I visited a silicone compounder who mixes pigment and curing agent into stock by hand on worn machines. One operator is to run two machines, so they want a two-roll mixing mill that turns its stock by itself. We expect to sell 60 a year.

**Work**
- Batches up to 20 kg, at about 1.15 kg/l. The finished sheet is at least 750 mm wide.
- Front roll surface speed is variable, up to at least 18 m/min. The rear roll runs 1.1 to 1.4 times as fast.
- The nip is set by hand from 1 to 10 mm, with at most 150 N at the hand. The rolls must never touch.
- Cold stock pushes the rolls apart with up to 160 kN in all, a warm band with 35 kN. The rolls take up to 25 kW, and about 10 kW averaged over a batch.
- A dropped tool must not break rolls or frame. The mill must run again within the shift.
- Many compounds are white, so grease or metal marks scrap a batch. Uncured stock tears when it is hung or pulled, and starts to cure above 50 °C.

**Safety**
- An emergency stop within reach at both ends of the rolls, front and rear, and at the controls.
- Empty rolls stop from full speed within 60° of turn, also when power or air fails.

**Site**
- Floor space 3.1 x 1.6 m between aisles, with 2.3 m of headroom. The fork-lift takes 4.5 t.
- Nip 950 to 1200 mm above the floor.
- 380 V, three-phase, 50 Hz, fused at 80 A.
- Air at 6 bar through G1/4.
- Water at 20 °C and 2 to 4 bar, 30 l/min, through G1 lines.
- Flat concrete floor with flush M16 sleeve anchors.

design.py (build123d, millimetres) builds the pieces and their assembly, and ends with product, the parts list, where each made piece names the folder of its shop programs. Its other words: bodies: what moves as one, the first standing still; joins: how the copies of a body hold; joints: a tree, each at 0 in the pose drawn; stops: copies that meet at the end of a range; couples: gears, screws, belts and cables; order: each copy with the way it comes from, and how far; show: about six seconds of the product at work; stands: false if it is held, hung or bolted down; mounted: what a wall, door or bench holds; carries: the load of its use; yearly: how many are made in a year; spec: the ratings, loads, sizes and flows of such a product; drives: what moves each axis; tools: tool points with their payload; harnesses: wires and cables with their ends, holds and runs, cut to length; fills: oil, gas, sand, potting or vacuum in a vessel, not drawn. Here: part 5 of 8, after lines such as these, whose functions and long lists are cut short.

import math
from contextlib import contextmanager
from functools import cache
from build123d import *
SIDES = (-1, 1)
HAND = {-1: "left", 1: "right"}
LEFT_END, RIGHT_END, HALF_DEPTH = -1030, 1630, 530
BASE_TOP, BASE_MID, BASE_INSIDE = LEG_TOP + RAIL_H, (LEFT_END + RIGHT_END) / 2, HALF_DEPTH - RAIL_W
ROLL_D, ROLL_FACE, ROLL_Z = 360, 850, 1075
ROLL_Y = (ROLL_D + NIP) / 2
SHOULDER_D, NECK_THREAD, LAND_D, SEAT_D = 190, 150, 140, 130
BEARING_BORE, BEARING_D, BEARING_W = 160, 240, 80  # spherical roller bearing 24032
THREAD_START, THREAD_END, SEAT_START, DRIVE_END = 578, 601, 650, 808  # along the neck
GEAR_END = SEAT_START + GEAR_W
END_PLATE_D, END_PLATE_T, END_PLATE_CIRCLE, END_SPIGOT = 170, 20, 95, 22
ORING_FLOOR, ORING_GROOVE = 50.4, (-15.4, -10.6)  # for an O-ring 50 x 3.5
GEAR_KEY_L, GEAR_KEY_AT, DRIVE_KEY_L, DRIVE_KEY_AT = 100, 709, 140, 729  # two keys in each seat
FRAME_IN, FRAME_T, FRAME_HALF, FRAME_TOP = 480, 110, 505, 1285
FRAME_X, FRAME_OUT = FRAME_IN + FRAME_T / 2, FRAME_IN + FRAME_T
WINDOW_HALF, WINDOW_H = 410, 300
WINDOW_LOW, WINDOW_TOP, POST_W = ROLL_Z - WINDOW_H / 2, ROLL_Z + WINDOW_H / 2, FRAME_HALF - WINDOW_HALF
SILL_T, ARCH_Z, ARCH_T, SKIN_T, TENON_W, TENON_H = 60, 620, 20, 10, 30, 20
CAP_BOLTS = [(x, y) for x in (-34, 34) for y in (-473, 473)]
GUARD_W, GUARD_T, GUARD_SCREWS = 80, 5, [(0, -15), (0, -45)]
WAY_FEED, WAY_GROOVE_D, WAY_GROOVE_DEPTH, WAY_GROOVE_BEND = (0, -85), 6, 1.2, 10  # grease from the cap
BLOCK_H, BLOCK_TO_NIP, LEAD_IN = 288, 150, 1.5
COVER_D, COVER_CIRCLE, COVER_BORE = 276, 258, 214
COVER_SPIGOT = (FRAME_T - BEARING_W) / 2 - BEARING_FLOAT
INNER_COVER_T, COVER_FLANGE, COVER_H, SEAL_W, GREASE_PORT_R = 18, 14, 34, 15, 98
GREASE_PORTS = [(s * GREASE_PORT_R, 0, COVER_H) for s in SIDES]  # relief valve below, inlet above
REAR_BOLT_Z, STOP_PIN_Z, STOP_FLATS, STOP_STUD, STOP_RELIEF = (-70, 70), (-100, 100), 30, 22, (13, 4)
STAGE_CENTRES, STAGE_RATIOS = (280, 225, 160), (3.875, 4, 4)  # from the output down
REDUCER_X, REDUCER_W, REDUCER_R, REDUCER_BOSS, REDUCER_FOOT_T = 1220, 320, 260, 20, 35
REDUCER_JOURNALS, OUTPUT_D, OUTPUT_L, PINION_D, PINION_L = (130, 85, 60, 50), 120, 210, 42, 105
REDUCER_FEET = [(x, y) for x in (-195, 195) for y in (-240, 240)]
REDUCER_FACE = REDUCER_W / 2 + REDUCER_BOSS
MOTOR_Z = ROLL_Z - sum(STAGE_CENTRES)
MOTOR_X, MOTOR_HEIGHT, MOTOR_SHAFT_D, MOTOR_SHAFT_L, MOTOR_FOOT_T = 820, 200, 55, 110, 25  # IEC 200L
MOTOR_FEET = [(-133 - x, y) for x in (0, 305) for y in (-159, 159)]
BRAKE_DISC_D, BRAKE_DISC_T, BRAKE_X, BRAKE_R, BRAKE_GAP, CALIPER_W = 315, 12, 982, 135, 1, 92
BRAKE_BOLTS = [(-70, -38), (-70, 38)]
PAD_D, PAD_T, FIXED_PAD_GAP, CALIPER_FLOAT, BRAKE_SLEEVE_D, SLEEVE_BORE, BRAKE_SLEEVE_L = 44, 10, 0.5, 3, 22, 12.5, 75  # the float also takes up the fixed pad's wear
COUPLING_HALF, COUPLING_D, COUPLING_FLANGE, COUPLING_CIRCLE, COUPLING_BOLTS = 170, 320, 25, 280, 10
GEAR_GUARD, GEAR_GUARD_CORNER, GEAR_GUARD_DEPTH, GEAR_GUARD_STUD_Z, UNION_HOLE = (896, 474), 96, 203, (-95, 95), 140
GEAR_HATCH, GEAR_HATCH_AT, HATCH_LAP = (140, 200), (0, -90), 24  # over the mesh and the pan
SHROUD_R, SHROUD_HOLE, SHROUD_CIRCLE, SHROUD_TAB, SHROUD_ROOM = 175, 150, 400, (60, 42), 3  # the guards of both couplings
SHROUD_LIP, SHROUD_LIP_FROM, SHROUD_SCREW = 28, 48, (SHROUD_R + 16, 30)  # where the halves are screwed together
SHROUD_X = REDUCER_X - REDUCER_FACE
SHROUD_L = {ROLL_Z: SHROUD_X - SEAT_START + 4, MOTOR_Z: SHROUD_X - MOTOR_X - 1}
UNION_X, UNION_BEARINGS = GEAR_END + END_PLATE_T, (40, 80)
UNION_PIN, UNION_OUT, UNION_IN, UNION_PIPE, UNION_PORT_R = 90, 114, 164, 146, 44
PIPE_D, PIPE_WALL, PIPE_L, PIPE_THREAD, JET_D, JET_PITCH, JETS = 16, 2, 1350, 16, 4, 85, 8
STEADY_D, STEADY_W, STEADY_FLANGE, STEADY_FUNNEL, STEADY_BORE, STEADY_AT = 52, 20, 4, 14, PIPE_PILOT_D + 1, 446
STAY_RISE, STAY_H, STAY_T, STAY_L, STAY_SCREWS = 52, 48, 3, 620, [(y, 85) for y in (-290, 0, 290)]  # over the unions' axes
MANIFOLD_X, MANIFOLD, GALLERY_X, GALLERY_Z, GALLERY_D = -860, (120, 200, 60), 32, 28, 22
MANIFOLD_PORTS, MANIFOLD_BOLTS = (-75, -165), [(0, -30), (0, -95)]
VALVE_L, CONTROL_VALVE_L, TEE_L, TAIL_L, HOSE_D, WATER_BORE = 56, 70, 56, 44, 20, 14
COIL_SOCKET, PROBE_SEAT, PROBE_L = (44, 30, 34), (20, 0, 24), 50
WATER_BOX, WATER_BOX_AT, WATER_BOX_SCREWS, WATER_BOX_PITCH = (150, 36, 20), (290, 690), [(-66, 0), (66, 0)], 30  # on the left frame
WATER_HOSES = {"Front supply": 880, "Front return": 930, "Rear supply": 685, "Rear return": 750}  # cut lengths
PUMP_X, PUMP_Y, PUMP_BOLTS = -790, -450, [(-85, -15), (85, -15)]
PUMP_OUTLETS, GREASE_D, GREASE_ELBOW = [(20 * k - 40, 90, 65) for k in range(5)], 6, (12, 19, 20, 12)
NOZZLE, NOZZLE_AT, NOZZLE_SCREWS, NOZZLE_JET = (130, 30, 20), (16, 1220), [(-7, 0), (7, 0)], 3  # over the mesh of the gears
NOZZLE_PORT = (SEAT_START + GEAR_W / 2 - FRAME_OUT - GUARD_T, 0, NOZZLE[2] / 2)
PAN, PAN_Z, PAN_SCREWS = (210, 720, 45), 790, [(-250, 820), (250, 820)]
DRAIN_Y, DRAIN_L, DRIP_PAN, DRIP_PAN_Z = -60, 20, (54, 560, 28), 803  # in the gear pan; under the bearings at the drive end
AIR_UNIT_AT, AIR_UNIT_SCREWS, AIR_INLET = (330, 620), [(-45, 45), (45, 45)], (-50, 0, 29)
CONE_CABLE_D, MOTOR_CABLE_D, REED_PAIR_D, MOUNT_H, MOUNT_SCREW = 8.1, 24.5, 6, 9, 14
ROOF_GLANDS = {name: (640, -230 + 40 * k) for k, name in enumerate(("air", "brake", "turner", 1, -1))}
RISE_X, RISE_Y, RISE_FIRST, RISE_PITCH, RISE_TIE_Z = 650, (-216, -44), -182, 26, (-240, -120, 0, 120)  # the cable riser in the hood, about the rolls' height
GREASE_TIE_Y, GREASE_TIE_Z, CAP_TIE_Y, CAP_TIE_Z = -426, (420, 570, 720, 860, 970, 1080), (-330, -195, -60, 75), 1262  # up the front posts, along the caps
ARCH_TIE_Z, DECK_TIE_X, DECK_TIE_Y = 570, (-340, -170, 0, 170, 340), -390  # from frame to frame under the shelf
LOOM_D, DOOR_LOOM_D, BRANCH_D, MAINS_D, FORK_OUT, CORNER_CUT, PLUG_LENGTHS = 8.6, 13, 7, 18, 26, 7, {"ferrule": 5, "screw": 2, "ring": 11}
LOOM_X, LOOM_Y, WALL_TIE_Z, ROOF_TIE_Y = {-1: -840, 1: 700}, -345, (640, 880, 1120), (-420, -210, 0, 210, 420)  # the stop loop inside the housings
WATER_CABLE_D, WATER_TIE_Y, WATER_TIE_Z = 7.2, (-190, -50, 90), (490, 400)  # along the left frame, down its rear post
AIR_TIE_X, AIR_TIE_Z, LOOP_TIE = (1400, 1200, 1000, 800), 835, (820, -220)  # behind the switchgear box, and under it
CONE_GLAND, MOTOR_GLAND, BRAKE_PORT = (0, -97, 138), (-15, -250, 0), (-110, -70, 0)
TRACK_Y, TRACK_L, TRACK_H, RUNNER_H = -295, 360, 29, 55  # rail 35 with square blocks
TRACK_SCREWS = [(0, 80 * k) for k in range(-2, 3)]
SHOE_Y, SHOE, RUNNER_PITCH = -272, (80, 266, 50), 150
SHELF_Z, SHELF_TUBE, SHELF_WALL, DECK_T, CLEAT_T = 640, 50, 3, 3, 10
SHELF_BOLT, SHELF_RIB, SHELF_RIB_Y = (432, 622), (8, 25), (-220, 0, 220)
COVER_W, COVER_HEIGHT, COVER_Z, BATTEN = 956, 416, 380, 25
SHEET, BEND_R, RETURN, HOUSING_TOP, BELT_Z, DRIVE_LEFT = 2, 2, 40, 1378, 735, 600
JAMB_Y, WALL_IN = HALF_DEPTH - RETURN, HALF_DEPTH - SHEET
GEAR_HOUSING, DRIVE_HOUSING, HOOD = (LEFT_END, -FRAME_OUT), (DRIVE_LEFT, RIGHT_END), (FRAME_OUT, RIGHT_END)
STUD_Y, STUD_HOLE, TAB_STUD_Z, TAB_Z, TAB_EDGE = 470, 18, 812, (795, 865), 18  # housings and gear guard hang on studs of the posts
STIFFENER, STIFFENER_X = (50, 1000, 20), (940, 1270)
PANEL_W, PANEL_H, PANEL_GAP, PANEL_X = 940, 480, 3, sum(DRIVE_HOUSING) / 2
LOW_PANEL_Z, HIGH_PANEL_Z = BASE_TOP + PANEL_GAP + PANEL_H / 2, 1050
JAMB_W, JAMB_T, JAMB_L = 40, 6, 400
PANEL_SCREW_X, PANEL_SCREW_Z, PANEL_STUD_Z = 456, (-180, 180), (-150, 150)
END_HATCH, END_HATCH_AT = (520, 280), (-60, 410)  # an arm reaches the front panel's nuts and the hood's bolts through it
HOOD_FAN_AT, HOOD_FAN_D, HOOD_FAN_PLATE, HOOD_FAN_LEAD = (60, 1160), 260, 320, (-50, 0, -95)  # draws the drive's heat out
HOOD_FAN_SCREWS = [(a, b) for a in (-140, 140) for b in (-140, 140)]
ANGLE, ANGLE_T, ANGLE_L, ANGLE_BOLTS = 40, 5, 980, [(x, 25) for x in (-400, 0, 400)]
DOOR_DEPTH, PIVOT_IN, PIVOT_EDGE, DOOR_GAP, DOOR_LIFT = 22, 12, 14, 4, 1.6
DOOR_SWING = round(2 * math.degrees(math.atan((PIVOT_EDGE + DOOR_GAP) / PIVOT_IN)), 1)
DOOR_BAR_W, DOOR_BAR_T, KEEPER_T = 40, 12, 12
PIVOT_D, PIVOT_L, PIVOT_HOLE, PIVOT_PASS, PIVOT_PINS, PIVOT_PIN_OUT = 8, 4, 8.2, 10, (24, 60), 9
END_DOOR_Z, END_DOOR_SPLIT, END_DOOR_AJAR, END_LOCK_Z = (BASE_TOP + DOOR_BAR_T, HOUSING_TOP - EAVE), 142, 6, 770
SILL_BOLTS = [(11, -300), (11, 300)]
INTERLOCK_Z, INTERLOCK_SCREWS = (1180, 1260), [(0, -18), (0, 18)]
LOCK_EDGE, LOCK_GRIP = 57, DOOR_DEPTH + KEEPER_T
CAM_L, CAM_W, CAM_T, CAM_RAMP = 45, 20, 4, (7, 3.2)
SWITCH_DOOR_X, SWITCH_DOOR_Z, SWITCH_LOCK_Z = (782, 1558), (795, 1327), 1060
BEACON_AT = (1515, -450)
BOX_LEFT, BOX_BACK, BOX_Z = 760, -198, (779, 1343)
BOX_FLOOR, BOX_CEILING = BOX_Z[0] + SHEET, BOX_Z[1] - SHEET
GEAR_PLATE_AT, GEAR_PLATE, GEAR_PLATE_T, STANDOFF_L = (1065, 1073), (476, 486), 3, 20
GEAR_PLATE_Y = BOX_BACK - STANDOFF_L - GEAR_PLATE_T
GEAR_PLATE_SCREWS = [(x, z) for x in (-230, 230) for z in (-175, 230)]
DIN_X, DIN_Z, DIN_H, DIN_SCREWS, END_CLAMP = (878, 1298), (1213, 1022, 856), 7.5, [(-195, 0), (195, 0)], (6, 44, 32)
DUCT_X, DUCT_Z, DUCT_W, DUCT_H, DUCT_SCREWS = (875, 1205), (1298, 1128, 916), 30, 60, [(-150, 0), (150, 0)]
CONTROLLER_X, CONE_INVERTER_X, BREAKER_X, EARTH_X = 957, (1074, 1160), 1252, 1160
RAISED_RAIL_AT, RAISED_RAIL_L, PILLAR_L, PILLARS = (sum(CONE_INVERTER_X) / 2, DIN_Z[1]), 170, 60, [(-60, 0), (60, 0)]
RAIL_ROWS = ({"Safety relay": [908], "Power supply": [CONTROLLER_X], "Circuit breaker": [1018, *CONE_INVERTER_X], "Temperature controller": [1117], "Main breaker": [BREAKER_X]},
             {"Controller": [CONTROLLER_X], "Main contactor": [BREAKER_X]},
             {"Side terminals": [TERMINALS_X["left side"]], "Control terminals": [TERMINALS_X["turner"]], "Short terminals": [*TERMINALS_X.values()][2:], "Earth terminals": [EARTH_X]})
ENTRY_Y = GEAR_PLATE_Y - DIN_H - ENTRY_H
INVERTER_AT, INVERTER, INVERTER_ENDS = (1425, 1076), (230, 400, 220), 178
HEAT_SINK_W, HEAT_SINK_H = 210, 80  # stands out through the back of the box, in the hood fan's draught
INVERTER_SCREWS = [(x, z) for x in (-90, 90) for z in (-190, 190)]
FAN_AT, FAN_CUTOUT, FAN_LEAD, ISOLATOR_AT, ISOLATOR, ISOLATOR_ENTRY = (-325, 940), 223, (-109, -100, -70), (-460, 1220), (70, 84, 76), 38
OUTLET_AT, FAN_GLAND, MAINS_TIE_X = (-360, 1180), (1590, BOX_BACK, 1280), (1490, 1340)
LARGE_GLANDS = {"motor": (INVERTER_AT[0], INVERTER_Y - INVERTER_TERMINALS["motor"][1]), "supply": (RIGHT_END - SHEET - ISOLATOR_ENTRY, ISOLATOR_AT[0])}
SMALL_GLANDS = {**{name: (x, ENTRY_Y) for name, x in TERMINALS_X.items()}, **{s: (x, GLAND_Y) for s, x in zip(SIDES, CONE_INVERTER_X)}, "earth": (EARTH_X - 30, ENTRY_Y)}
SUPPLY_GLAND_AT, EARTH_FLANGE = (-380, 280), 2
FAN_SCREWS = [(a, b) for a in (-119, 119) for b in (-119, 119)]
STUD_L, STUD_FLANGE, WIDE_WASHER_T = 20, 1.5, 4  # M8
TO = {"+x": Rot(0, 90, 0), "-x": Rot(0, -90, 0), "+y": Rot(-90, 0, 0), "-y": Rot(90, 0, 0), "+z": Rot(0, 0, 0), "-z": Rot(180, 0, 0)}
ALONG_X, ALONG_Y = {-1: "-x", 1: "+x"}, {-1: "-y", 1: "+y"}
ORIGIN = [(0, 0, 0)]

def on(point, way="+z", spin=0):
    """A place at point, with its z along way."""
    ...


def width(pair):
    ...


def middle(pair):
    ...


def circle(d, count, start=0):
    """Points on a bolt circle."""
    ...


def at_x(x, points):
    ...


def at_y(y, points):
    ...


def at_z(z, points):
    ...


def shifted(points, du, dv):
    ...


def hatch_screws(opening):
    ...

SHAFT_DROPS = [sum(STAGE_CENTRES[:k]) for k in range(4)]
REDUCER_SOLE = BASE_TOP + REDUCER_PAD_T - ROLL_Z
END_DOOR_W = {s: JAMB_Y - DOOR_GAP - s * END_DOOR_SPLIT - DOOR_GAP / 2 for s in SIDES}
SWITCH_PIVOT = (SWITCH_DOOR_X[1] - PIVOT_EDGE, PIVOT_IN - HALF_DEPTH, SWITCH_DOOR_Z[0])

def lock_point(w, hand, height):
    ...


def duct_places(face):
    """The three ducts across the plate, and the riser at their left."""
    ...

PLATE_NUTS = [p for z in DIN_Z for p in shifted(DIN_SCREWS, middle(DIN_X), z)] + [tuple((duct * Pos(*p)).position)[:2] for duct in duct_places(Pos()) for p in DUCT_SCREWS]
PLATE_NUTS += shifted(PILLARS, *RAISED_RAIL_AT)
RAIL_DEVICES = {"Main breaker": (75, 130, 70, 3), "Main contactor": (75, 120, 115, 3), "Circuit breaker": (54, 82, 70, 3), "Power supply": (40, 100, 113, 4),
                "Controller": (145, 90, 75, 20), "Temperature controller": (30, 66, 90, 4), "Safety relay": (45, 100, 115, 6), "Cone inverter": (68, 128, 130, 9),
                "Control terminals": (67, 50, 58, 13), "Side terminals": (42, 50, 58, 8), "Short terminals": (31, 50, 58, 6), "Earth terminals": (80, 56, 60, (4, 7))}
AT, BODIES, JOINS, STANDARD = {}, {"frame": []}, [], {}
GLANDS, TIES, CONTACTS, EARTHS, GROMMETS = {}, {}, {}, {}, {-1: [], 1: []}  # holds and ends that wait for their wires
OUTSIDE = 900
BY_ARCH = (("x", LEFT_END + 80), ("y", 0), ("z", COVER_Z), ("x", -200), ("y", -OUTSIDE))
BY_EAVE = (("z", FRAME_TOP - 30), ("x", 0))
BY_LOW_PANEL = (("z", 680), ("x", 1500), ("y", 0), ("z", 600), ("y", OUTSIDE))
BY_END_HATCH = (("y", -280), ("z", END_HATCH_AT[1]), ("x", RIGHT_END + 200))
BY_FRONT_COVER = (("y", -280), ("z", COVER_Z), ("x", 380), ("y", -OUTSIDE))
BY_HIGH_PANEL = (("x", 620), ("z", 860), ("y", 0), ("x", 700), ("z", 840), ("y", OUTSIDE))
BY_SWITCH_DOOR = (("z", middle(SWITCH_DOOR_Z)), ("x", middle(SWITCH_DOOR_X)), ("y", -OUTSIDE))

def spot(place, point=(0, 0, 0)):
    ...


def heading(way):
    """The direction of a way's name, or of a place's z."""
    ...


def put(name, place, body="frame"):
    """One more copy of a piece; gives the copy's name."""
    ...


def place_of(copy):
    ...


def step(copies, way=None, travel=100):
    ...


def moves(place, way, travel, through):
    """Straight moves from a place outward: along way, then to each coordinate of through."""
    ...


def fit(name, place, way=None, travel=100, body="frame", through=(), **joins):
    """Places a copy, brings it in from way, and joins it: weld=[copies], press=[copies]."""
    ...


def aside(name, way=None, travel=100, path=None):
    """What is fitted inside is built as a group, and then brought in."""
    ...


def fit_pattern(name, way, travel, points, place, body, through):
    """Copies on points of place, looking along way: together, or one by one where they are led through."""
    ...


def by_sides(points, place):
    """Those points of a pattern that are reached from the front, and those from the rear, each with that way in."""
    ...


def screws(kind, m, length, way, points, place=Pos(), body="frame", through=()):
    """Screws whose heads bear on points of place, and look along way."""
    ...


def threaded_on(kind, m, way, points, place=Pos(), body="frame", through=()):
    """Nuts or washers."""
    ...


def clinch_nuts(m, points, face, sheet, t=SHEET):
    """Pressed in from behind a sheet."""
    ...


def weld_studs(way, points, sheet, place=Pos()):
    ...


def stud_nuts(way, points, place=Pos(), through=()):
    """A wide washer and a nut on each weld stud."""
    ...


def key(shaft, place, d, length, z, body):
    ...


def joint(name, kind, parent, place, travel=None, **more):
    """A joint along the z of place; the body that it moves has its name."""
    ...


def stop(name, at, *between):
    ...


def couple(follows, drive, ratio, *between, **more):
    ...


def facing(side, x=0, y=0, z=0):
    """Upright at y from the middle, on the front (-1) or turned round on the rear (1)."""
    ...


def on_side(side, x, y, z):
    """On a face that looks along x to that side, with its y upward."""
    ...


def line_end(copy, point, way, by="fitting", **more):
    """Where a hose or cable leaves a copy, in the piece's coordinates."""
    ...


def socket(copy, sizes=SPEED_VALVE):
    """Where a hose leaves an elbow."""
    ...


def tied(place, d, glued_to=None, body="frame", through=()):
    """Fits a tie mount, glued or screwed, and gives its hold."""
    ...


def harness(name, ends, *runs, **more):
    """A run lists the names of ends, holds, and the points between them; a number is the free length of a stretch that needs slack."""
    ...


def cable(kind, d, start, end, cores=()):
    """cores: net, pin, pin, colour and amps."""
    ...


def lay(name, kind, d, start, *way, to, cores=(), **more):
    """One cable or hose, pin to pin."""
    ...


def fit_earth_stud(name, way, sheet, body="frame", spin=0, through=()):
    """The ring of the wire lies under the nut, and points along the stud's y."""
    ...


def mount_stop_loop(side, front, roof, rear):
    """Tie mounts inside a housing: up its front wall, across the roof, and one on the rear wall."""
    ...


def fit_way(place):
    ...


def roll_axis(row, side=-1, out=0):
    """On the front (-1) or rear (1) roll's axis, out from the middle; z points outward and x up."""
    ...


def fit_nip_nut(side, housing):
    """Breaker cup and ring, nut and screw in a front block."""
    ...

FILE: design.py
def fit_roll(row):
    name, body, held = ("Front", "front roll", "nip") if row < 0 else ("Rear", "rear roll", "frame")
    path = [[0, 260, 0], [0, 0, 400]] if row < 0 else [[0, 0, 400]]  # the nip screws slide through the front posts
    bolts = circle(COVER_CIRCLE, 6, 30)
    with aside(f"{body} set", path=path):
        barrel = fit(f"{name} roll", roll_axis(row), body=body)
        fit("Pipe steady", roll_axis(row, out=-STEADY_AT), "+x", 400, body, press=[barrel])
        fit("Roll plug", roll_axis(row, 1, THREAD_END if row < 0 else DRIVE_END), "+x", 40, body)
        for s in SIDES:
            out, inner, outer = ALONG_X[s], roll_axis(row, -s, -FRAME_IN), roll_axis(row, s, FRAME_OUT)
            with aside(f"{body} {HAND[s]} bearing", out, 400):
                housing = fit(f"{name} block", Pos(s * FRAME_X, row * ROLL_Y, ROLL_Z), body=held)
                rings = [put("Roll bearing inner", roll_axis(row, s, FRAME_X), body), put("Roll bearing outer", roll_axis(row, s, FRAME_X), held)]
                step(rings, out, 120)
                if s > 0:
                    fit("Locating ring", inner * Pos(0, 0, -COVER_SPIGOT), inner, 40, held)
                cover = fit("Inner cover", inner, inner, 40, held)
                screws("Cap screw", 8, 25, "+z", at_z(INNER_COVER_T - 9, bolts), inner, held)
                fit("Inner seal", inner * Pos(0, 0, INNER_COVER_T - SEAL_W), inner, 40, held, press=[cover])
                if row < 0:
                    fit_nip_nut(s, housing)
                else:
                    step([put("Nip stop", on((s * FRAME_X, ROLL_Y - BLOCK_TO_NIP, ROLL_Z + z), "-y")) for z in STOP_PIN_Z], "-y", 40)
            JOINS.append([rings[0], barrel, "press"])
            fit("Roll locknut", roll_axis(row, s, FRAME_X + BEARING_W / 2), out, 260, body)
            if s > 0:
                fit("Locating ring", outer * Pos(0, 0, -COVER_SPIGOT), out, 260, held)
            if row < 0 < s:
                fit("Blind cover", outer, out, 60, held)
            else:
                cover = fit("Outer cover", outer, out, 260, held)
                fit("Outer seal", outer * Pos(0, 0, COVER_H - SEAL_W), out, 260, held, press=[cover])
            screws("Cap screw", 8, 30, "+z", at_z(COVER_FLANGE, bolts), outer, held)
            fit("Grease elbow", outer * on(GREASE_PORTS[1], spin=s * (90 if row < 0 else 45)), out, 15, held)
            fit("Grease relief valve", outer * Pos(*GREASE_PORTS[0]), out, 15, held)


def fit_cap(side):
    x = side * FRAME_X
    screws("Cap screw", 16, 100, "+y", [(x, FRAME_HALF - 17, ROLL_Z + z) for z in REAR_BOLT_Z])
    with aside(f"{HAND[side]} cap", "+z", 100):
        fit("Frame cap", Pos(x, 0, WINDOW_TOP))
        fit_way(on((x, 0, WINDOW_TOP), "-z"))
        fit("Grease nipple", Pos(x, WAY_FEED[1], FRAME_TOP), "+z", 15)
    screws("Cap screw", 16, 70, "+z", at_z(FRAME_TOP - 17, shifted(CAP_BOLTS, x, 0)))
    guard = on((side * FRAME_OUT, 0, WINDOW_LOW), spin=90 - 90 * side)
    if side < 0:
        with aside("gear side guard", "-x", 250):
            nozzle = guard * Pos(0, -NOZZLE_AT[0], NOZZLE_AT[1] - WINDOW_LOW)
            fit("Window guard", guard)
            fit("Grease nozzle", nozzle * Pos(GUARD_T, 0, 0), "-x", 30)
            screws("Cap screw", 6, 16, "-x", at_x(0, NOZZLE_SCREWS), nozzle)
            fit("Grease elbow", nozzle * Pos(GUARD_T, 0, 0) * on(NOZZLE_PORT, spin=180), "+z", 20)
    else:
        fit("Window guard", guard, "+x", 250)
    screws("Hex bolt", 8, 16, "+x", at_x(GUARD_T, GUARD_SCREWS), guard)
    fit("Turner rail", Pos(x, TRACK_Y, FRAME_TOP), "+z")
    screws("Cap screw", 8, 30, "+z", at_z(FRAME_TOP + TRACK_H - 12, shifted(TRACK_SCREWS, x, TRACK_Y)))
    step([put("Rail block", Pos(x, SHOE_Y + s * RUNNER_PITCH / 2, FRAME_TOP), "nip") for s in SIDES], "-y", 400)


# Seen from its union the rear roll runs clockwise, so its thread is left-handed: the drag of the seals tightens both rotors
WATER_ENDS = {-1: ("Roll end plate", "Union housing", "Union rotor"), 1: ("Rear end plate", "Rear union housing", "Rear union rotor")}
UNIONS = [roll_axis(row, out=UNION_X) for row in SIDES]


def fit_gear_end(row):
    name, body, held = ("Front", "front roll", "nip") if row < 0 else ("Rear", "rear roll", "frame")
    key(f"{name} roll-1", roll_axis(row), SEAT_D, GEAR_KEY_L, GEAR_KEY_AT, body)
    fit(f"{name} gear", roll_axis(row, out=SEAT_START), "-x", 150, body)
    plate, union = roll_axis(row, out=GEAR_END), roll_axis(row, out=UNION_X)
    end_plate, housing, rotor = WATER_ENDS[row]
    with aside(f"{body} end plate", "-x", 60):
        fit(end_plate, plate, body=body)
        fit("Roll o ring", plate * Pos(0, 0, middle(ORING_GROOVE)), "+x", 20, body)
    screws("Cap screw", 12, 30, "+z", at_z(END_PLATE_T - 13, circle(END_PLATE_CIRCLE, 4, 45)), plate, body)
    with aside(f"{body} union", "-x", PIPE_L):  # the pipe is screwed tight on the bench, and goes in through the end plate's port
        pipe = fit("Spray pipe", union * Pos(0, 0, UNION_PIPE), body=held)
        fit("Spray pipe plug", union * Pos(0, 0, UNION_PIPE - PIPE_L), "+x", 20, held, weld=[pipe])
        step([put(housing, union, held), put(rotor, union, body)], "-x", 200)


def fit_hatch_cover(name, opening, place):
    fit(name, place, place, 40)
    screws("Button screw", 6, 12, "+z", at_z(SHEET, hatch_screws(opening)), place)


def fit_gear_guard():
    guard = on_side(-1, -FRAME_OUT, 0, ROLL_Z)
    face = guard * Pos(0, 0, GEAR_GUARD_DEPTH + SHEET)
    with aside("gear guard", "-x", 420):
        rim = fit("Gear guard rim", guard)
        clinch_nuts(6, STAY_SCREWS + shifted(hatch_screws(GEAR_HATCH), *GEAR_HATCH_AT), face, fit("Gear guard face", face, "-x", 30, weld=[rim]))
    stud_nuts("+z", [(s * STUD_Y, y, SHEET) for s in SIDES for y in GEAR_GUARD_STUD_Z], guard)
    fit_hatch_cover("Inspection cover", GEAR_HATCH, face * Pos(*GEAR_HATCH_AT))
    fit("Union stay", face, "+z", 200)
    screws("Hex bolt", 6, 12, "+z", at_z(STAY_T, STAY_SCREWS), face)


def fit_drive():
    motor, shaft = Pos(MOTOR_X, ROLL_Y, MOTOR_Z), on((MOTOR_X, ROLL_Y, MOTOR_Z), "+x", 180)
    with aside("main motor", "+x", 1500):
        step([put("Motor case", motor), put("Motor shaft", shaft, "motor")])
        key("Motor shaft-1", shaft, MOTOR_SHAFT_D, 90, MOTOR_SHAFT_L / 2, "motor")
        fit("Coupling pin half", shaft, "+x", 130, "motor", press=["Motor shaft-1"])
    for bolts, way_in in by_sides(MOTOR_FEET, motor):
        screws("Hex bolt", 16, 50, "+z", at_z(MOTOR_FOOT_T - MOTOR_HEIGHT, bolts), motor, through=way_in)
    key("Rear roll-1", roll_axis(1), SEAT_D, DRIVE_KEY_L, -DRIVE_KEY_AT, "rear roll")
    coupling = roll_axis(1, 1, SEAT_START + COUPLING_HALF)
    fit("Gear coupling roll half", coupling * Pos(0, 0, -COUPLING_HALF), "+x", 200, "rear roll", press=["Rear roll-1"])
    case = Pos(REDUCER_X, ROLL_Y, ROLL_Z)
    axes = [case * on((0, 0, -drop), "-x") for drop in SHAFT_DROPS]
    bodies = ("rear roll", "third shaft", "second shaft", "motor")
    with aside("reducer", "+x", 900):
        shafts = [put(*row) for row in zip(("Reducer output", "Reducer third shaft", "Reducer second shaft", "Reducer input"), axes, bodies)]
        step([put("Reducer case", case), *shafts])
        key(shafts[0], axes[0], OUTPUT_D, DRIVE_KEY_L, REDUCER_FACE + OUTPUT_L - 10 - DRIVE_KEY_L / 2, "rear roll")
        fit("Gear coupling reducer half", coupling * on((0, 0, COUPLING_HALF), "-z"), "-x", 200, "rear roll", press=shafts[:1])
        key(shafts[3], axes[3], PINION_D, 80, REDUCER_FACE + PINION_L - 50, "motor")
        fit("Coupling disc half", on((REDUCER_X - REDUCER_FACE - PINION_L, ROLL_Y, MOTOR_Z), "+x", 180), "-x", 130, "motor", press=[shafts[3]])
    screws("Hex bolt", 20, 55, "+z", at_z(REDUCER_SOLE + REDUCER_FOOT_T, REDUCER_FEET), case)
    for bolts, way_in in by_sides(circle(COUPLING_CIRCLE, COUPLING_BOLTS), coupling):
        screws("Hex bolt", 16, 80, "-z", at_z(-COUPLING_FLANGE, bolts), coupling, "rear roll", way_in)
        threaded_on("Nylon nut", 16, "+z", at_z(COUPLING_FLANGE, bolts), coupling, "rear roll", way_in)
    for k in (1, 2, 3):
        joint(bodies[k], "hinge", "frame", axes[k] * TO["-z"])
        couple(bodies[k], bodies[k - 1], -STAGE_RATIOS[k - 1], shafts[k], shafts[k - 1], unit=True)

def fit_brake():
    caliper = Pos(BRAKE_X, ROLL_Y - BRAKE_R, MOTOR_Z)
    lining = caliper * on((-BRAKE_DISC_T / 2 - BRAKE_GAP, 0, 0), "-x")
    fit("Brake spacer", caliper * Pos(CALIPER_W / 2, BRAKE_BOLTS[0][0], 0), "-y", 150)
    fixed, end = caliper * on((BRAKE_DISC_T / 2 + FIXED_PAD_GAP, 0, 0), "+x"), CALIPER_W / 2 - BRAKE_SLEEVE_L
    with aside("brake caliper", "-y", 200):
        step([put("Brake caliper", caliper, "caliper"), put("Fixed brake pad", fixed, "caliper"), put("Brake pad", lining, "brake")])
        fit_pattern("Brake sleeve", "-x", 110, at_x(CALIPER_W / 2, BRAKE_BOLTS), caliper, "frame", ())
    threaded_on("Washer", 12, "-x", at_x(end, BRAKE_BOLTS), caliper, through=[("y", -OUTSIDE)])
    screws("Cap screw", 12, 130, "-x", at_x(end - 2.5, BRAKE_BOLTS), caliper, through=[("y", -OUTSIDE)])
    fit("Quick exhaust valve", caliper * on(BRAKE_PORT, "-y"), "-y", 20, "caliper")
    joint("caliper", "slide", "frame", caliper * TO["-x"], [0, FIXED_PAD_GAP], holds_by="load")
    stop("caliper", 0, "Brake caliper-1", "Brake spacer-1")
    stop("caliper", FIXED_PAD_GAP, "Fixed brake pad-1", "Coupling disc half-1")
    joint("brake", "slide", "caliper", lining * TO["-z"], [0, BRAKE_GAP + FIXED_PAD_GAP], after={"caliper": FIXED_PAD_GAP})
    stop("brake", 0, "Brake pad-1", "Brake caliper-1")
    stop("brake", BRAKE_GAP + FIXED_PAD_GAP, "Brake pad-1", "Coupling disc half-1")


def fit_shroud(name, level, *halves):
    """Two halves close round a coupling from the front and the rear, and are screwed to the reducer and to each other."""
    foot, length = on((SHROUD_X, ROLL_Y, level), "-x", 90), SHROUD_L[level]
    for s, row, piece in zip(SIDES, ("front", "rear"), halves):
        place = foot * Rot(0, 0, 90 - 90 * s)
        with aside(f"{row} {name}", path=[[0, 60 * s, 0], [0, 0, 10], [0, 300 * s, 0]]):  # over the reducer's foot bolts
            shell = fit(piece, place)
            for z in (SHEET + BEND_R, length - SHEET):
                end = fit("Guard end", place * Pos(0, 0, z), ALONG_Y[-s], SHROUD_R + 10, weld=[shell])
            if level == ROLL_Z:
                fit("Guard collar", place * Pos(0, 0, length), "-x", 40, weld=[end])
    for bolts, way_in in by_sides(circle(SHROUD_CIRCLE, 4, 45), foot):
        screws("Hex bolt", 8, 16, "+z", at_z(SHEET, bolts), foot, through=way_in)
    lips = [(s * SHROUD_SCREW[0], length - SHROUD_SCREW[1]) for s in SIDES]
    screws("Hex bolt", 6, 12, "+x", at_x(SHEET, lips), foot)
    threaded_on("Nylon nut", 6, "-x", at_x(-SHEET, lips), foot)


def fit_services():
    x = -FRAME_OUT - PAN[0] / 2
    with aside("gear pan", "-x", 450):
        tray = fit("Gear pan", on((x, 0, PAN_Z), "-y"))
        fit("Drain socket", on((x, DRAIN_Y, PAN_Z), "-z"), "-z", 20, weld=[tray])
        fit("Drain plug", on((x, DRAIN_Y, PAN_Z - DRAIN_L), "-z"), "-z", 25)
    fit("Drip pan", on((FRAME_OUT + DRIP_PAN[0] / 2, 0, DRIP_PAN_Z), spin=180) * TO["-y"], "+x")
    for s in SIDES:
        screws("Hex bolt", 8, 12, ALONG_X[s], at_x(s * (FRAME_OUT + SHEET), PAN_SCREWS), through=[("z", PAN_Z + 80), ("x", s * OUTSIDE)])
    pump, manifold, box = Pos(PUMP_X, PUMP_Y, BASE_TOP), Pos(MANIFOLD_X, WALL_IN, BASE_TOP), on_side(-1, -FRAME_OUT, *WATER_BOX_AT)
    fit("Grease pump", pump, "-y", 200)
    screws("Hex bolt", 8, 16, "+z", at_z(6, PUMP_BOLTS), pump)
    fit("Water manifold", manifold, "+y", 220)
    screws("Cap screw", 8, 70, "+z", at_z(MANIFOLD[2], MANIFOLD_BOLTS), manifold)
    for y, name in zip(reversed(MANIFOLD_PORTS), ("front water valve", "rear water valve")):
        supply, back = (manifold * Pos(s * GALLERY_X, y, MANIFOLD[2]) for s in SIDES)
        pair = [put("Water valve body", supply), put("Water valve lever", supply * Pos(0, 0, 25), name)]
        step(pair, "+z", 40)
        joint(name, "hinge", "frame", supply * on((0, 0, 25), "+x"), [0, 90], holds_by=pair)
        fit("Water control valve", supply * on((0, 0, VALVE_L), spin=-90), "+z", 100)
        fit("Sensor tee", back, "+z", 40)
        fit("Temperature sensor", back * on(PROBE_SEAT, "+x"), "+x", 40)
    fit("Water box", box, "-x")
    screws("Cap screw", 5, 30, "+z", at_z(WATER_BOX[2], WATER_BOX_SCREWS), box)
    TIES["water cable"] = [tied(on((-FRAME_OUT, y, WATER_BOX_AT[1]), "-x", 90), WATER_CABLE_D, "Outer skin-1") for y in WATER_TIE_Y]
    TIES["water leads"] = [tied(on((-FRAME_OUT, -GREASE_TIE_Y, z), "-x"), 10, "Rear post-1") for z in WATER_TIE_Z]


def fit_water_hoses():
    for name, held, union, y in zip(("Front", "Rear"), ("nip", "frame"), UNIONS, reversed(MANIFOLD_PORTS)):
        for line, port, x, rise in (("supply", UNION_IN, -GALLERY_X, VALVE_L + CONTROL_VALVE_L), ("return", UNION_OUT, GALLERY_X, TEE_L)):
            seats = (Pos(MANIFOLD_X + x, WALL_IN + y, BASE_TOP + MANIFOLD[2] + rise), union * on((-UNION_PORT_R, 0, port), "-x"))
            low, high = (line_end(fit("Hose end", seat, seat, 30, body), (0, 0, TAIL_L), "+z") for seat, body in zip(seats, ("frame", held)))
            lay(f"{name} water {line}", "black EPDM hose 20x13", HOSE_D, low, WATER_HOSES[f"{name} {line}"], to=high, after=high["on"])


def lay_grease():
    """From the pump's divider up both front posts to the four roll bearings, and to the mesh of the gears."""
    def tie(point, way, spin, copy, *through):
        return tied(on(point, way, spin), 2 * GREASE_D, copy, through=[*through, ("y", -OUTSIDE)])

    ends = {f"outlet {k}": line_end("Grease pump-1", point, "+y") for k, point in enumerate(PUMP_OUTLETS, 1)}
    ends |= {f"point {k}": socket(f"Grease elbow-{k}", GREASE_ELBOW) for k in range(1, len(PUMP_OUTLETS) + 1)}
    posts, arches, runs = {}, {}, []
    for n, s in enumerate(SIDES, 1):
        x, out = s * FRAME_OUT, ALONG_X[s]
        posts[s] = [tie((x, GREASE_TIE_Y, z), out, 0, f"Front post-{n}", ("x", x + (STUD_L + 5) * s)) for z in GREASE_TIE_Z[1 + s:]]
        arches[s] = tie((s * FRAME_X, -WINDOW_HALF, ARCH_TIE_Z), "+y", 0, f"Front post-{n}", ("x", 0))
        cap = [tie((x, y, CAP_TIE_Z), out, 90, f"Frame cap-{n}") for y in CAP_TIE_Y]
        runs += [[*posts[s], *cap], [posts[s][-1], 330, [x + 34 * s, -350, 1200], f"point {n}"], [cap[-1], f"point {n + 2}"]]
        runs += [[cap[-2], [x - 45, -5, CAP_TIE_Z - 10], "point 5"]] * (s < 0)
    corners = [[s * (FRAME_OUT + 10), 8 - WINDOW_HALF, ARCH_TIE_Z + 35 * s] for s in SIDES]
    runs.append([posts[-1][0], corners[0], arches[-1], *TIES["grease"], arches[1], corners[1], posts[1][0]])
    runs += [[name, [end["at"][0] + 20, end["at"][1] + 45, end["at"][2] + 35], posts[-1][0]] for name, end in ends.items() if "outlet" in name]
    hoses = [cable("black PU hose 6x3", GREASE_D, f"outlet {k}", f"point {k}") for k in range(1, len(PUMP_OUTLETS) + 1)]
    harness("Grease", ends, *runs, cables=hoses, after=cap[-1]["tie"])


def fit_shelf():
    with aside("shelf", "-y", 1200):
        beams = [fit("Shelf beam", facing(-1, 0, FRAME_HALF - SHELF_TUBE / 2, SHELF_Z - SHELF_TUBE / 2))]
        cleats = [fit("Shelf cleat", Pos(s * (FRAME_IN - CLEAT_T / 2), 0, SHELF_Z), "+y", weld=beams) for s in SIDES]
        beams.append(fit("Shelf beam", facing(1, 0, FRAME_HALF - SHELF_TUBE / 2, SHELF_Z - SHELF_TUBE / 2), "+y", weld=cleats))
        ribs = [fit("Shelf rib", Pos(0, y, SHELF_Z), "+z", weld=cleats) for y in SHELF_RIB_Y]
        deck = fit("Shelf deck", Pos(0, 0, SHELF_Z), "+z", weld=cleats + ribs)
        TIES["grease"], under = ([tied(on((x, y, SHELF_Z - DECK_T), "-z"), d, deck) for x in DECK_TIE_X] for y, d in ((DECK_TIE_Y, 2 * GREASE_D), (LOOM_Y, LOOM_D)))
    left, right = (tied(on((s * FRAME_X, LOOM_Y, ARCH_Z), "-z"), LOOM_D, f"Arch bar-{n}", through=[("x", s * OUTSIDE), ("y", -OUTSIDE)]) for n, s in enumerate(SIDES, 1))
    TIES["shelf"] = [right, *reversed(under), left]
    for side in SIDES:
        screws("Cap screw", 12, 30, ALONG_X[-side], [(side * (FRAME_IN - CLEAT_T), s * SHELF_BOLT[0], SHELF_BOLT[1]) for s in SIDES],
               through=[("x", 0), ("z", COVER_Z), ("y", -OUTSIDE)])


def screw_tabs(side, through=()):
    stud_nuts(ALONG_X[side], [(side * (FRAME_OUT + SHEET), s * STUD_Y, TAB_STUD_Z) for s in SIDES], through=through)


def fit_lock(door, place, turned_by=0):
    """A quarter-turn lock; shut, its cam will point along the -x of place. Gives the spindle's place."""
    name, spindle = f"{door} lock", place * Rot(0, 0, turned_by)
    pair = [put("Lock body", place, door), put("Lock handle", spindle, name)]
    step(pair, place, 50)
    fit("Panel nut", place * on((0, 0, -SHEET), "-z"), place * TO["-z"], 40, door)
    joint(name, "hinge", door, place, [-turned_by, 90 - turned_by], holds_by=pair)
    return spindle


def fit_cam(door, spindle, through=()):
    fit("Lock cam", spindle * Pos(0, 0, -LOCK_GRIP), spindle * TO["-z"], 15, f"{door} lock", through)
    screws("Button screw", 5, 10, "-z", [(0, 0, -LOCK_GRIP - CAM_T)], spindle, f"{door} lock", through)


def hang(piece, pivot, opening, hand, lock, shuts_on, opens_on, through, dress, pin, ajar=0):
    """A leaf is dressed aside, then set into its opening on a washer; shuts_on: the two copies that meet when it is shut."""
    name, leaf = piece.lower(), pivot * Rot(0, 0, -hand * ajar)
    joint(name, "hinge", "frame", pivot * TO["+z" if hand < 0 else "-z"], [-ajar, DOOR_SWING - ajar], holds_by="hand", **({} if ajar else {"after": {f"{name} lock": 90}}))
    threaded_on("Washer", 8, "+z", ORIGIN, pivot)
    with aside(name, pivot * TO["-y"], 100):
        door = fit(piece, leaf, body=name)
        spindle = fit_lock(name, leaf * on(lock, "-y", 90 + 90 * hand), 90 * bool(ajar))
        dress(door, leaf, hand)
    pin(pivot, pivot * on((0, 0, width(opening)), "-z"))
    fit_cam(name, spindle, through)
    stop(name, -ajar, *shuts_on)
    stop(name, DOOR_SWING - ajar, door, opens_on)


def screw_pivots(*seats):
    for seat in seats:
        fit("Pivot screw", seat, seat, 25, through=BY_ARCH)


def drive_pivot_pins(*seats):
    """One from under the switchgear box and one from the roof, through the pivot bars."""
    for n, (seat, length) in enumerate(zip(seats, PIVOT_PINS), 1):
        tip = seat * on((0, 0, PIVOT_PIN_OUT), "-z")
        fit(f"Dowel {PIVOT_D}x{length}", tip, tip, length + 2, through=[("y", -450), ("z", 560), ("y", OUTSIDE)] * (n == 1), press=[f"Pivot bar-{n}"])


def dress_end_door(door, leaf, hand):
    magnet = leaf * on((hand * (END_DOOR_W[hand] - PIVOT_EDGE - 43), SHEET - PIVOT_IN, INTERLOCK_Z[hand > 0] - END_DOOR_Z[0]), "+y")
    fit("Door magnet", magnet, magnet, 30, door.rsplit("-", 1)[0].lower(), glue=[door])


def fit_gear_housing():
    x, bar_x = middle(GEAR_HOUSING), LEFT_END + SHEET + DOOR_BAR_W / 2
    with aside("gear housing", path=[[0, 0, 40], [-30, 0, 0], [0, 0, 1250]]):
        front = fit("Gear housing front", facing(-1, x, HALF_DEPTH, BASE_TOP))
        bars = [fit("End door sill", Pos(bar_x, 0, BASE_TOP), "+y", weld=[front]), fit("End door head", Pos(bar_x, 0, END_DOOR_Z[1]), "+y", weld=[front])]
        rear = fit("Gear housing rear", facing(1, x, HALF_DEPTH, BASE_TOP), "+y", 200, weld=bars)
        fit("Mullion", Pos(LEFT_END + DOOR_DEPTH, END_DOOR_SPLIT, END_DOOR_Z[0]), "-x", weld=bars)
        for s, level in zip(SIDES, INTERLOCK_Z):
            switch = on_side(1, LEFT_END + LOCK_GRIP, END_DOOR_SPLIT + s * 15, level) * Rot(0, 0, 90 - 90 * s)
            fit("Door switch", switch, "+x", 30)
            screws("Cap screw", 4, 20, "+z", at_z(14, INTERLOCK_SCREWS), switch)
        roof = fit("Gear housing roof", Pos(x, 0, HOUSING_TOP), "+z", 120, weld=[front, rear, bars[1]])
        mount_stop_loop(-1, front, roof, rear)
        TIES["mullion"] = tied(on((LEFT_END + 100, END_DOOR_SPLIT - 20, HOUSING_TOP - SHEET), "-z"), LOOM_D, roof)
    screws("Cap screw", 8, 20, "+z", at_z(END_DOOR_Z[0], shifted(SILL_BOLTS, bar_x, 0)))
    screw_tabs(-1)
    for s, piece, wall in zip(SIDES, ("Front end door", "Rear end door"), (front, rear)):
        pivot = on((LEFT_END + PIVOT_IN, s * (JAMB_Y - DOOR_GAP - PIVOT_EDGE), END_DOOR_Z[0]), spin=-90)
        hang(piece, pivot, END_DOOR_Z, s, lock_point(END_DOOR_W[s], s, END_LOCK_Z - END_DOOR_Z[0]), (f"{piece}-1", "Mullion-1"), wall, BY_ARCH,
             dress_end_door, screw_pivots, END_DOOR_AJAR * (s > 0))


def panel_place(side, z):
    return facing(side, PANEL_X, WALL_IN, z) * TO["-y"]


def weld_jambs(side, z, wall):
    for turn in (0, 180):
        fit("Panel jamb", panel_place(side, z) * Rot(0, 0, turn) * Pos(PANEL_SCREW_X, 0, 0), ALONG_Y[-side], 60, weld=[wall])


def fit_gland(size, place, through=()):
    GLANDS[tuple(spot(place)[:2])] = {"by": fit(f"{size} gland", place, place, 20), "at": spot(place, (0, 0, 10)), "along": heading(place)}
    fit(f"{size} gland nut", place * on((0, 0, -SHEET), "-z"), place * TO["-z"], 15, through=through)


def fit_drive_housing():
    end_place, air = on_side(1, RIGHT_END - SHEET, 0, BASE_TOP), on_side(1, RIGHT_END, *AIR_UNIT_AT)
    with aside("drive housing", "+z", 1250):
        end = fit("Drive housing end", end_place)
        clinch_nuts(5, AIR_UNIT_SCREWS, air, end)
        clinch_nuts(6, hatch_screws(END_HATCH), on_side(1, RIGHT_END, *END_HATCH_AT), end)
        fit_earth_stud("drive housing", "-x", end)
        for s in SIDES:
            wall = fit("Drive housing wall", facing(s, PANEL_X, HALF_DEPTH, BASE_TOP), ALONG_Y[s], weld=[end])
            fit("Housing angle", facing(s, PANEL_X, WALL_IN, BASE_TOP), "-z", weld=[wall])
            fit("Housing angle", facing(s, PANEL_X, WALL_IN, BELT_Z) * Rot(0, 180, 0), "+z", weld=[wall])
            weld_jambs(s, LOW_PANEL_Z, wall)
    for s in SIDES:
        screws("Hex bolt", 8, 16, "+z", at_z(ANGLE_T, ANGLE_BOLTS), facing(s, PANEL_X, WALL_IN, BASE_TOP))
    place, studs = panel_place(-1, LOW_PANEL_Z), [(s * PANEL_SCREW_X, z) for s in SIDES for z in PANEL_STUD_Z]
    with aside("front panel", "-y", 60):
        weld_studs("-z", at_z(0, studs), fit("Front panel", place), place)
    for s, way_in in zip(SIDES, (BY_FRONT_COVER, BY_END_HATCH)):
        stud_nuts("-z", [(s * PANEL_SCREW_X, z, -JAMB_T) for z in PANEL_STUD_Z], place, way_in)
    fit_gland("Large", on_side(1, RIGHT_END, *SUPPLY_GLAND_AT))
    fit("Air service unit", air, "+x")
    screws("Button screw", 5, 10, "+z", at_z(3, AIR_UNIT_SCREWS), air)


def weld_hood_angle(side, wall):
    place = facing(side, PANEL_X, WALL_IN, BELT_Z)
    angle = fit("Housing angle", place, "-z", weld=[wall])
    for point in at_z(ANGLE_T, ANGLE_BOLTS):
        fit("Weld nut", place * Pos(*point), ALONG_Y[-side], 40, weld=[angle])


INVERTER_FACE = on((INVERTER_AT[0], BOX_BACK - SHEET, INVERTER_AT[1]), "-y")


def fit_hood():
    x = middle(HOOD)
    with aside("hood", path=[[0, 0, 20], [30, 0, 0], [0, 0, 700]]):
        front = fit("Hood front", facing(-1, x, HALF_DEPTH, BELT_Z))
        bars = [fit("Pivot bar", Pos(*SWITCH_PIVOT[:2], z), "+y", 200, weld=[front]) for z in (SWITCH_DOOR_Z[0] - DOOR_BAR_T, SWITCH_DOOR_Z[1])]
        stiles = [fit("Gutter stile", Pos(along, -HALF_DEPTH, middle(SWITCH_DOOR_Z)) * Rot(0, 180 * n, 0), "+y", 200, weld=[front, *bars]) for n, along in enumerate(SWITCH_DOOR_X)]
        for n, z in enumerate(SWITCH_DOOR_Z):
            fit("Gutter rail", Pos(middle(SWITCH_DOOR_X), -HALF_DEPTH, z) * Rot(0, 180 * n, 0), "-y", 200, weld=[bars[n], *stiles])
        weld_hood_angle(-1, front)
        with aside("switchgear box", "+y", 200):
            box = fit("Switchgear box", Pos(BOX_LEFT, BOX_BACK, BOX_Z[0]), weld=[front])
            clinch_nuts(6, INVERTER_SCREWS, INVERTER_FACE, box)
            clinch_nuts(5, [(along + MOUNT_SCREW, 0) for along in MAINS_TIE_X], on((0, ENTRY_Y, BOX_CEILING), "-z"), box)
        with aside("switchgear box side", "-x", 60):
            box_side = fit("Switchgear box side", on_side(-1, BOX_LEFT, (BOX_BACK - WALL_IN) / 2, middle(BOX_Z)), weld=[box, front])
            clinch_nuts(4, FAN_SCREWS, on_side(1, BOX_LEFT, *OUTLET_AT), box_side)
        fit("Cable riser", Pos(RISE_X, 0, ROLL_Z), "-x", weld=[box_side])
        with aside("hood end", "+x"):
            end = fit("Hood end", on_side(1, RIGHT_END - SHEET, 0, BELT_Z), weld=[front, box])
            clinch_nuts(4, FAN_SCREWS, on_side(1, RIGHT_END, *FAN_AT), end)
            clinch_nuts(5, HOOD_FAN_SCREWS, on_side(1, RIGHT_END, *HOOD_FAN_AT), end)
        rear = fit("Hood rear", facing(1, x, HALF_DEPTH, BELT_Z), "+y", 200, weld=[end])
        weld_hood_angle(1, rear)
        weld_jambs(1, HIGH_PANEL_Z, rear)
        with aside("hood roof", "+z", 120):
            roof = fit("Hood roof", Pos(x, 0, HOUSING_TOP), weld=[front, rear, end])
            for along in STIFFENER_X:
                fit("Roof stiffener", on((along, 0, HOUSING_TOP - SHEET), "-z"), "-z", weld=[roof])
        fit_earth_stud("hood", "+z", box, through=BY_SWITCH_DOOR)
        for point in at_y(BOX_BACK, shifted(GEAR_PLATE_SCREWS, *GEAR_PLATE_AT)):
            fit("Standoff", on(point, "-y"), "+y", 30, press=[box])
        for size, glands in (("Large", LARGE_GLANDS), ("Small", SMALL_GLANDS)):
            for point in at_z(BOX_Z[0], glands.values()):
                fit_gland(size, on(point, "-z"), BY_SWITCH_DOOR)
        for point in at_z(HOUSING_TOP, ROOF_GLANDS.values()):
            fit_gland("Small", Pos(*point), BY_EAVE)
        fit_gland("Small", on(FAN_GLAND, "+y"), BY_SWITCH_DOOR)
        mount_stop_loop(1, front, roof, rear)
        TIES["drip loops"] = tied(on((*LOOP_TIE, BOX_Z[0]), "-z"), CONE_CABLE_D, box, through=[("z", BELT_Z - 50)])
    for s, bolts, way_in in ((-1, ANGLE_BOLTS[:1], BY_FRONT_COVER), (-1, ANGLE_BOLTS[1:], BY_END_HATCH), (1, ANGLE_BOLTS, BY_LOW_PANEL[-2:])):
        screws("Hex bolt", 8, 20, "-z", at_z(-ANGLE_T, bolts), facing(s, PANEL_X, WALL_IN, BELT_Z), through=way_in)
    screw_tabs(1, BY_HIGH_PANEL)


PLATE_FACE, DUCTS, OVER_DEVICES = on((0, GEAR_PLATE_Y, 0), "-y"), ["Wiring duct"] * len(DUCT_Z) + ["Riser duct"], 190


def end_clamp_places(row):
    """Beside each device of a rail, where a clamp has room."""
    w = END_CLAMP[0]
    edges = [DIN_X[0], *sorted(x + s * RAIL_DEVICES[name][0] / 2 for name, places in row.items() for x in places for s in SIDES)]
    gaps = [*zip(edges[::2], edges[1::2])]
    return sorted([b - w / 2 for a, b in gaps if b - a >= w] + [a + w / 2 for a, b in gaps[1:] if b - a >= 2 * w] + [edges[-1] + w / 2])


def fit_switchgear():
    fit("Beacon", Pos(*BEACON_AT, HOUSING_TOP), "+z", 30)
    fit("Panel nut", on((*BEACON_AT, HOUSING_TOP - SHEET), "-z"), "-z", 60, through=BY_SWITCH_DOOR)
    isolator = on_side(1, RIGHT_END, *ISOLATOR_AT)
    fit("Isolator handle", isolator, "+x", 30)
    fit("Isolator", isolator * Pos(0, 0, -SHEET), "-x", 80, through=BY_SWITCH_DOOR)
    outlet, fan = on_side(1, BOX_LEFT, *OUTLET_AT), on_side(1, RIGHT_END, *HOOD_FAN_AT)
    fit("Outlet filter", outlet, "+x", 25, through=BY_SWITCH_DOOR)
    screws("Button screw", 4, 12, "+z", at_z(6, FAN_SCREWS), outlet, through=BY_SWITCH_DOOR)
    fit("Hood fan", fan, "+x", 130)
    screws("Button screw", 5, 10, "+z", at_z(3, HOOD_FAN_SCREWS), fan)
    place = PLATE_FACE * Pos(*GEAR_PLATE_AT, -GEAR_PLATE_T)
    with aside("mounting plate", path=moves(place, "-y", 20, BY_SWITCH_DOOR)):
        plate = fit("Mounting plate", place)
        clinch_nuts(5, PLATE_NUTS, PLATE_FACE, plate, GEAR_PLATE_T)
    screws("Button screw", 6, 12, "+z", at_z(0, shifted(GEAR_PLATE_SCREWS, *GEAR_PLATE_AT)), PLATE_FACE, through=BY_SWITCH_DOOR)
    fit("Main inverter", INVERTER_FACE * Pos(0, 0, -HEAT_SINK_H), "-y", HEAT_SINK_H + 40, through=BY_SWITCH_DOOR)
    screws("Button screw", 6, 12, "+z", at_z(3, INVERTER_SCREWS), INVERTER_FACE)
    for z, row in zip(DIN_Z, RAIL_ROWS):
        rail = fit("DIN rail", PLATE_FACE * Pos(middle(DIN_X), z), "-y", 400)
        screws("Button screw", 5, 10, "+z", at_z(1, DIN_SCREWS), place_of(rail))
        for name, places in (row | {"End clamp": end_clamp_places(row)}).items():
            for x in places:
                fit(name, PLATE_FACE * Pos(x, z, DIN_H), "-y", 400, snap=[rail])
    for name, place in zip(DUCTS, duct_places(PLATE_FACE)):
        fit(name, place, "-y", OVER_DEVICES, through=BY_SWITCH_DOOR[::2])
        screws("Button screw", 5, 10, "+z", at_z(2, DUCT_SCREWS), place)
    fit_cone_inverters()


def fit_cone_inverters():
    """On a rail of their own, raised so that their air ways stand clear of the ducts."""
    raised = PLATE_FACE * Pos(*RAISED_RAIL_AT, PILLAR_L + 1)
    fit_pattern("Rail pillar", "+z", 400, at_z(-PILLAR_L, PILLARS), raised, "frame", ())
    rail = fit("Raised rail", raised, "-y", 400)
    screws("Button screw", 5, 10, "+z", at_z(1, PILLARS), raised)
    for s, x in zip(SIDES, CONE_INVERTER_X):
        place = raised * Pos(x - RAISED_RAIL_AT[0], 0, DIN_H)
        fit("Cone inverter", place, "-y", 400, snap=[rail])
        fit("End clamp", place * Pos(s * (RAIL_DEVICES["Cone inverter"][0] + END_CLAMP[0]) / 2, 0, 0), "-y", 400, snap=[rail])


def fit_buttons(names, points, face, panel_t, body):
    """Bezels and heads from the front, contact blocks from behind; gives the blocks."""
    places = [face * Pos(*p, 0) for p in points]
    step([put("Button bezel", p, body) for p in places], face, 20)
    step([put(name, p, body) for name, p in zip(names, places)], face, 40)
    blocks = [put("Stop contact block" if name == "Emergency stop" else "Contact block", p * Pos(0, 0, -panel_t), body) for name, p in zip(names, places)]
    step(blocks, face * TO["-z"], 45)
    return blocks
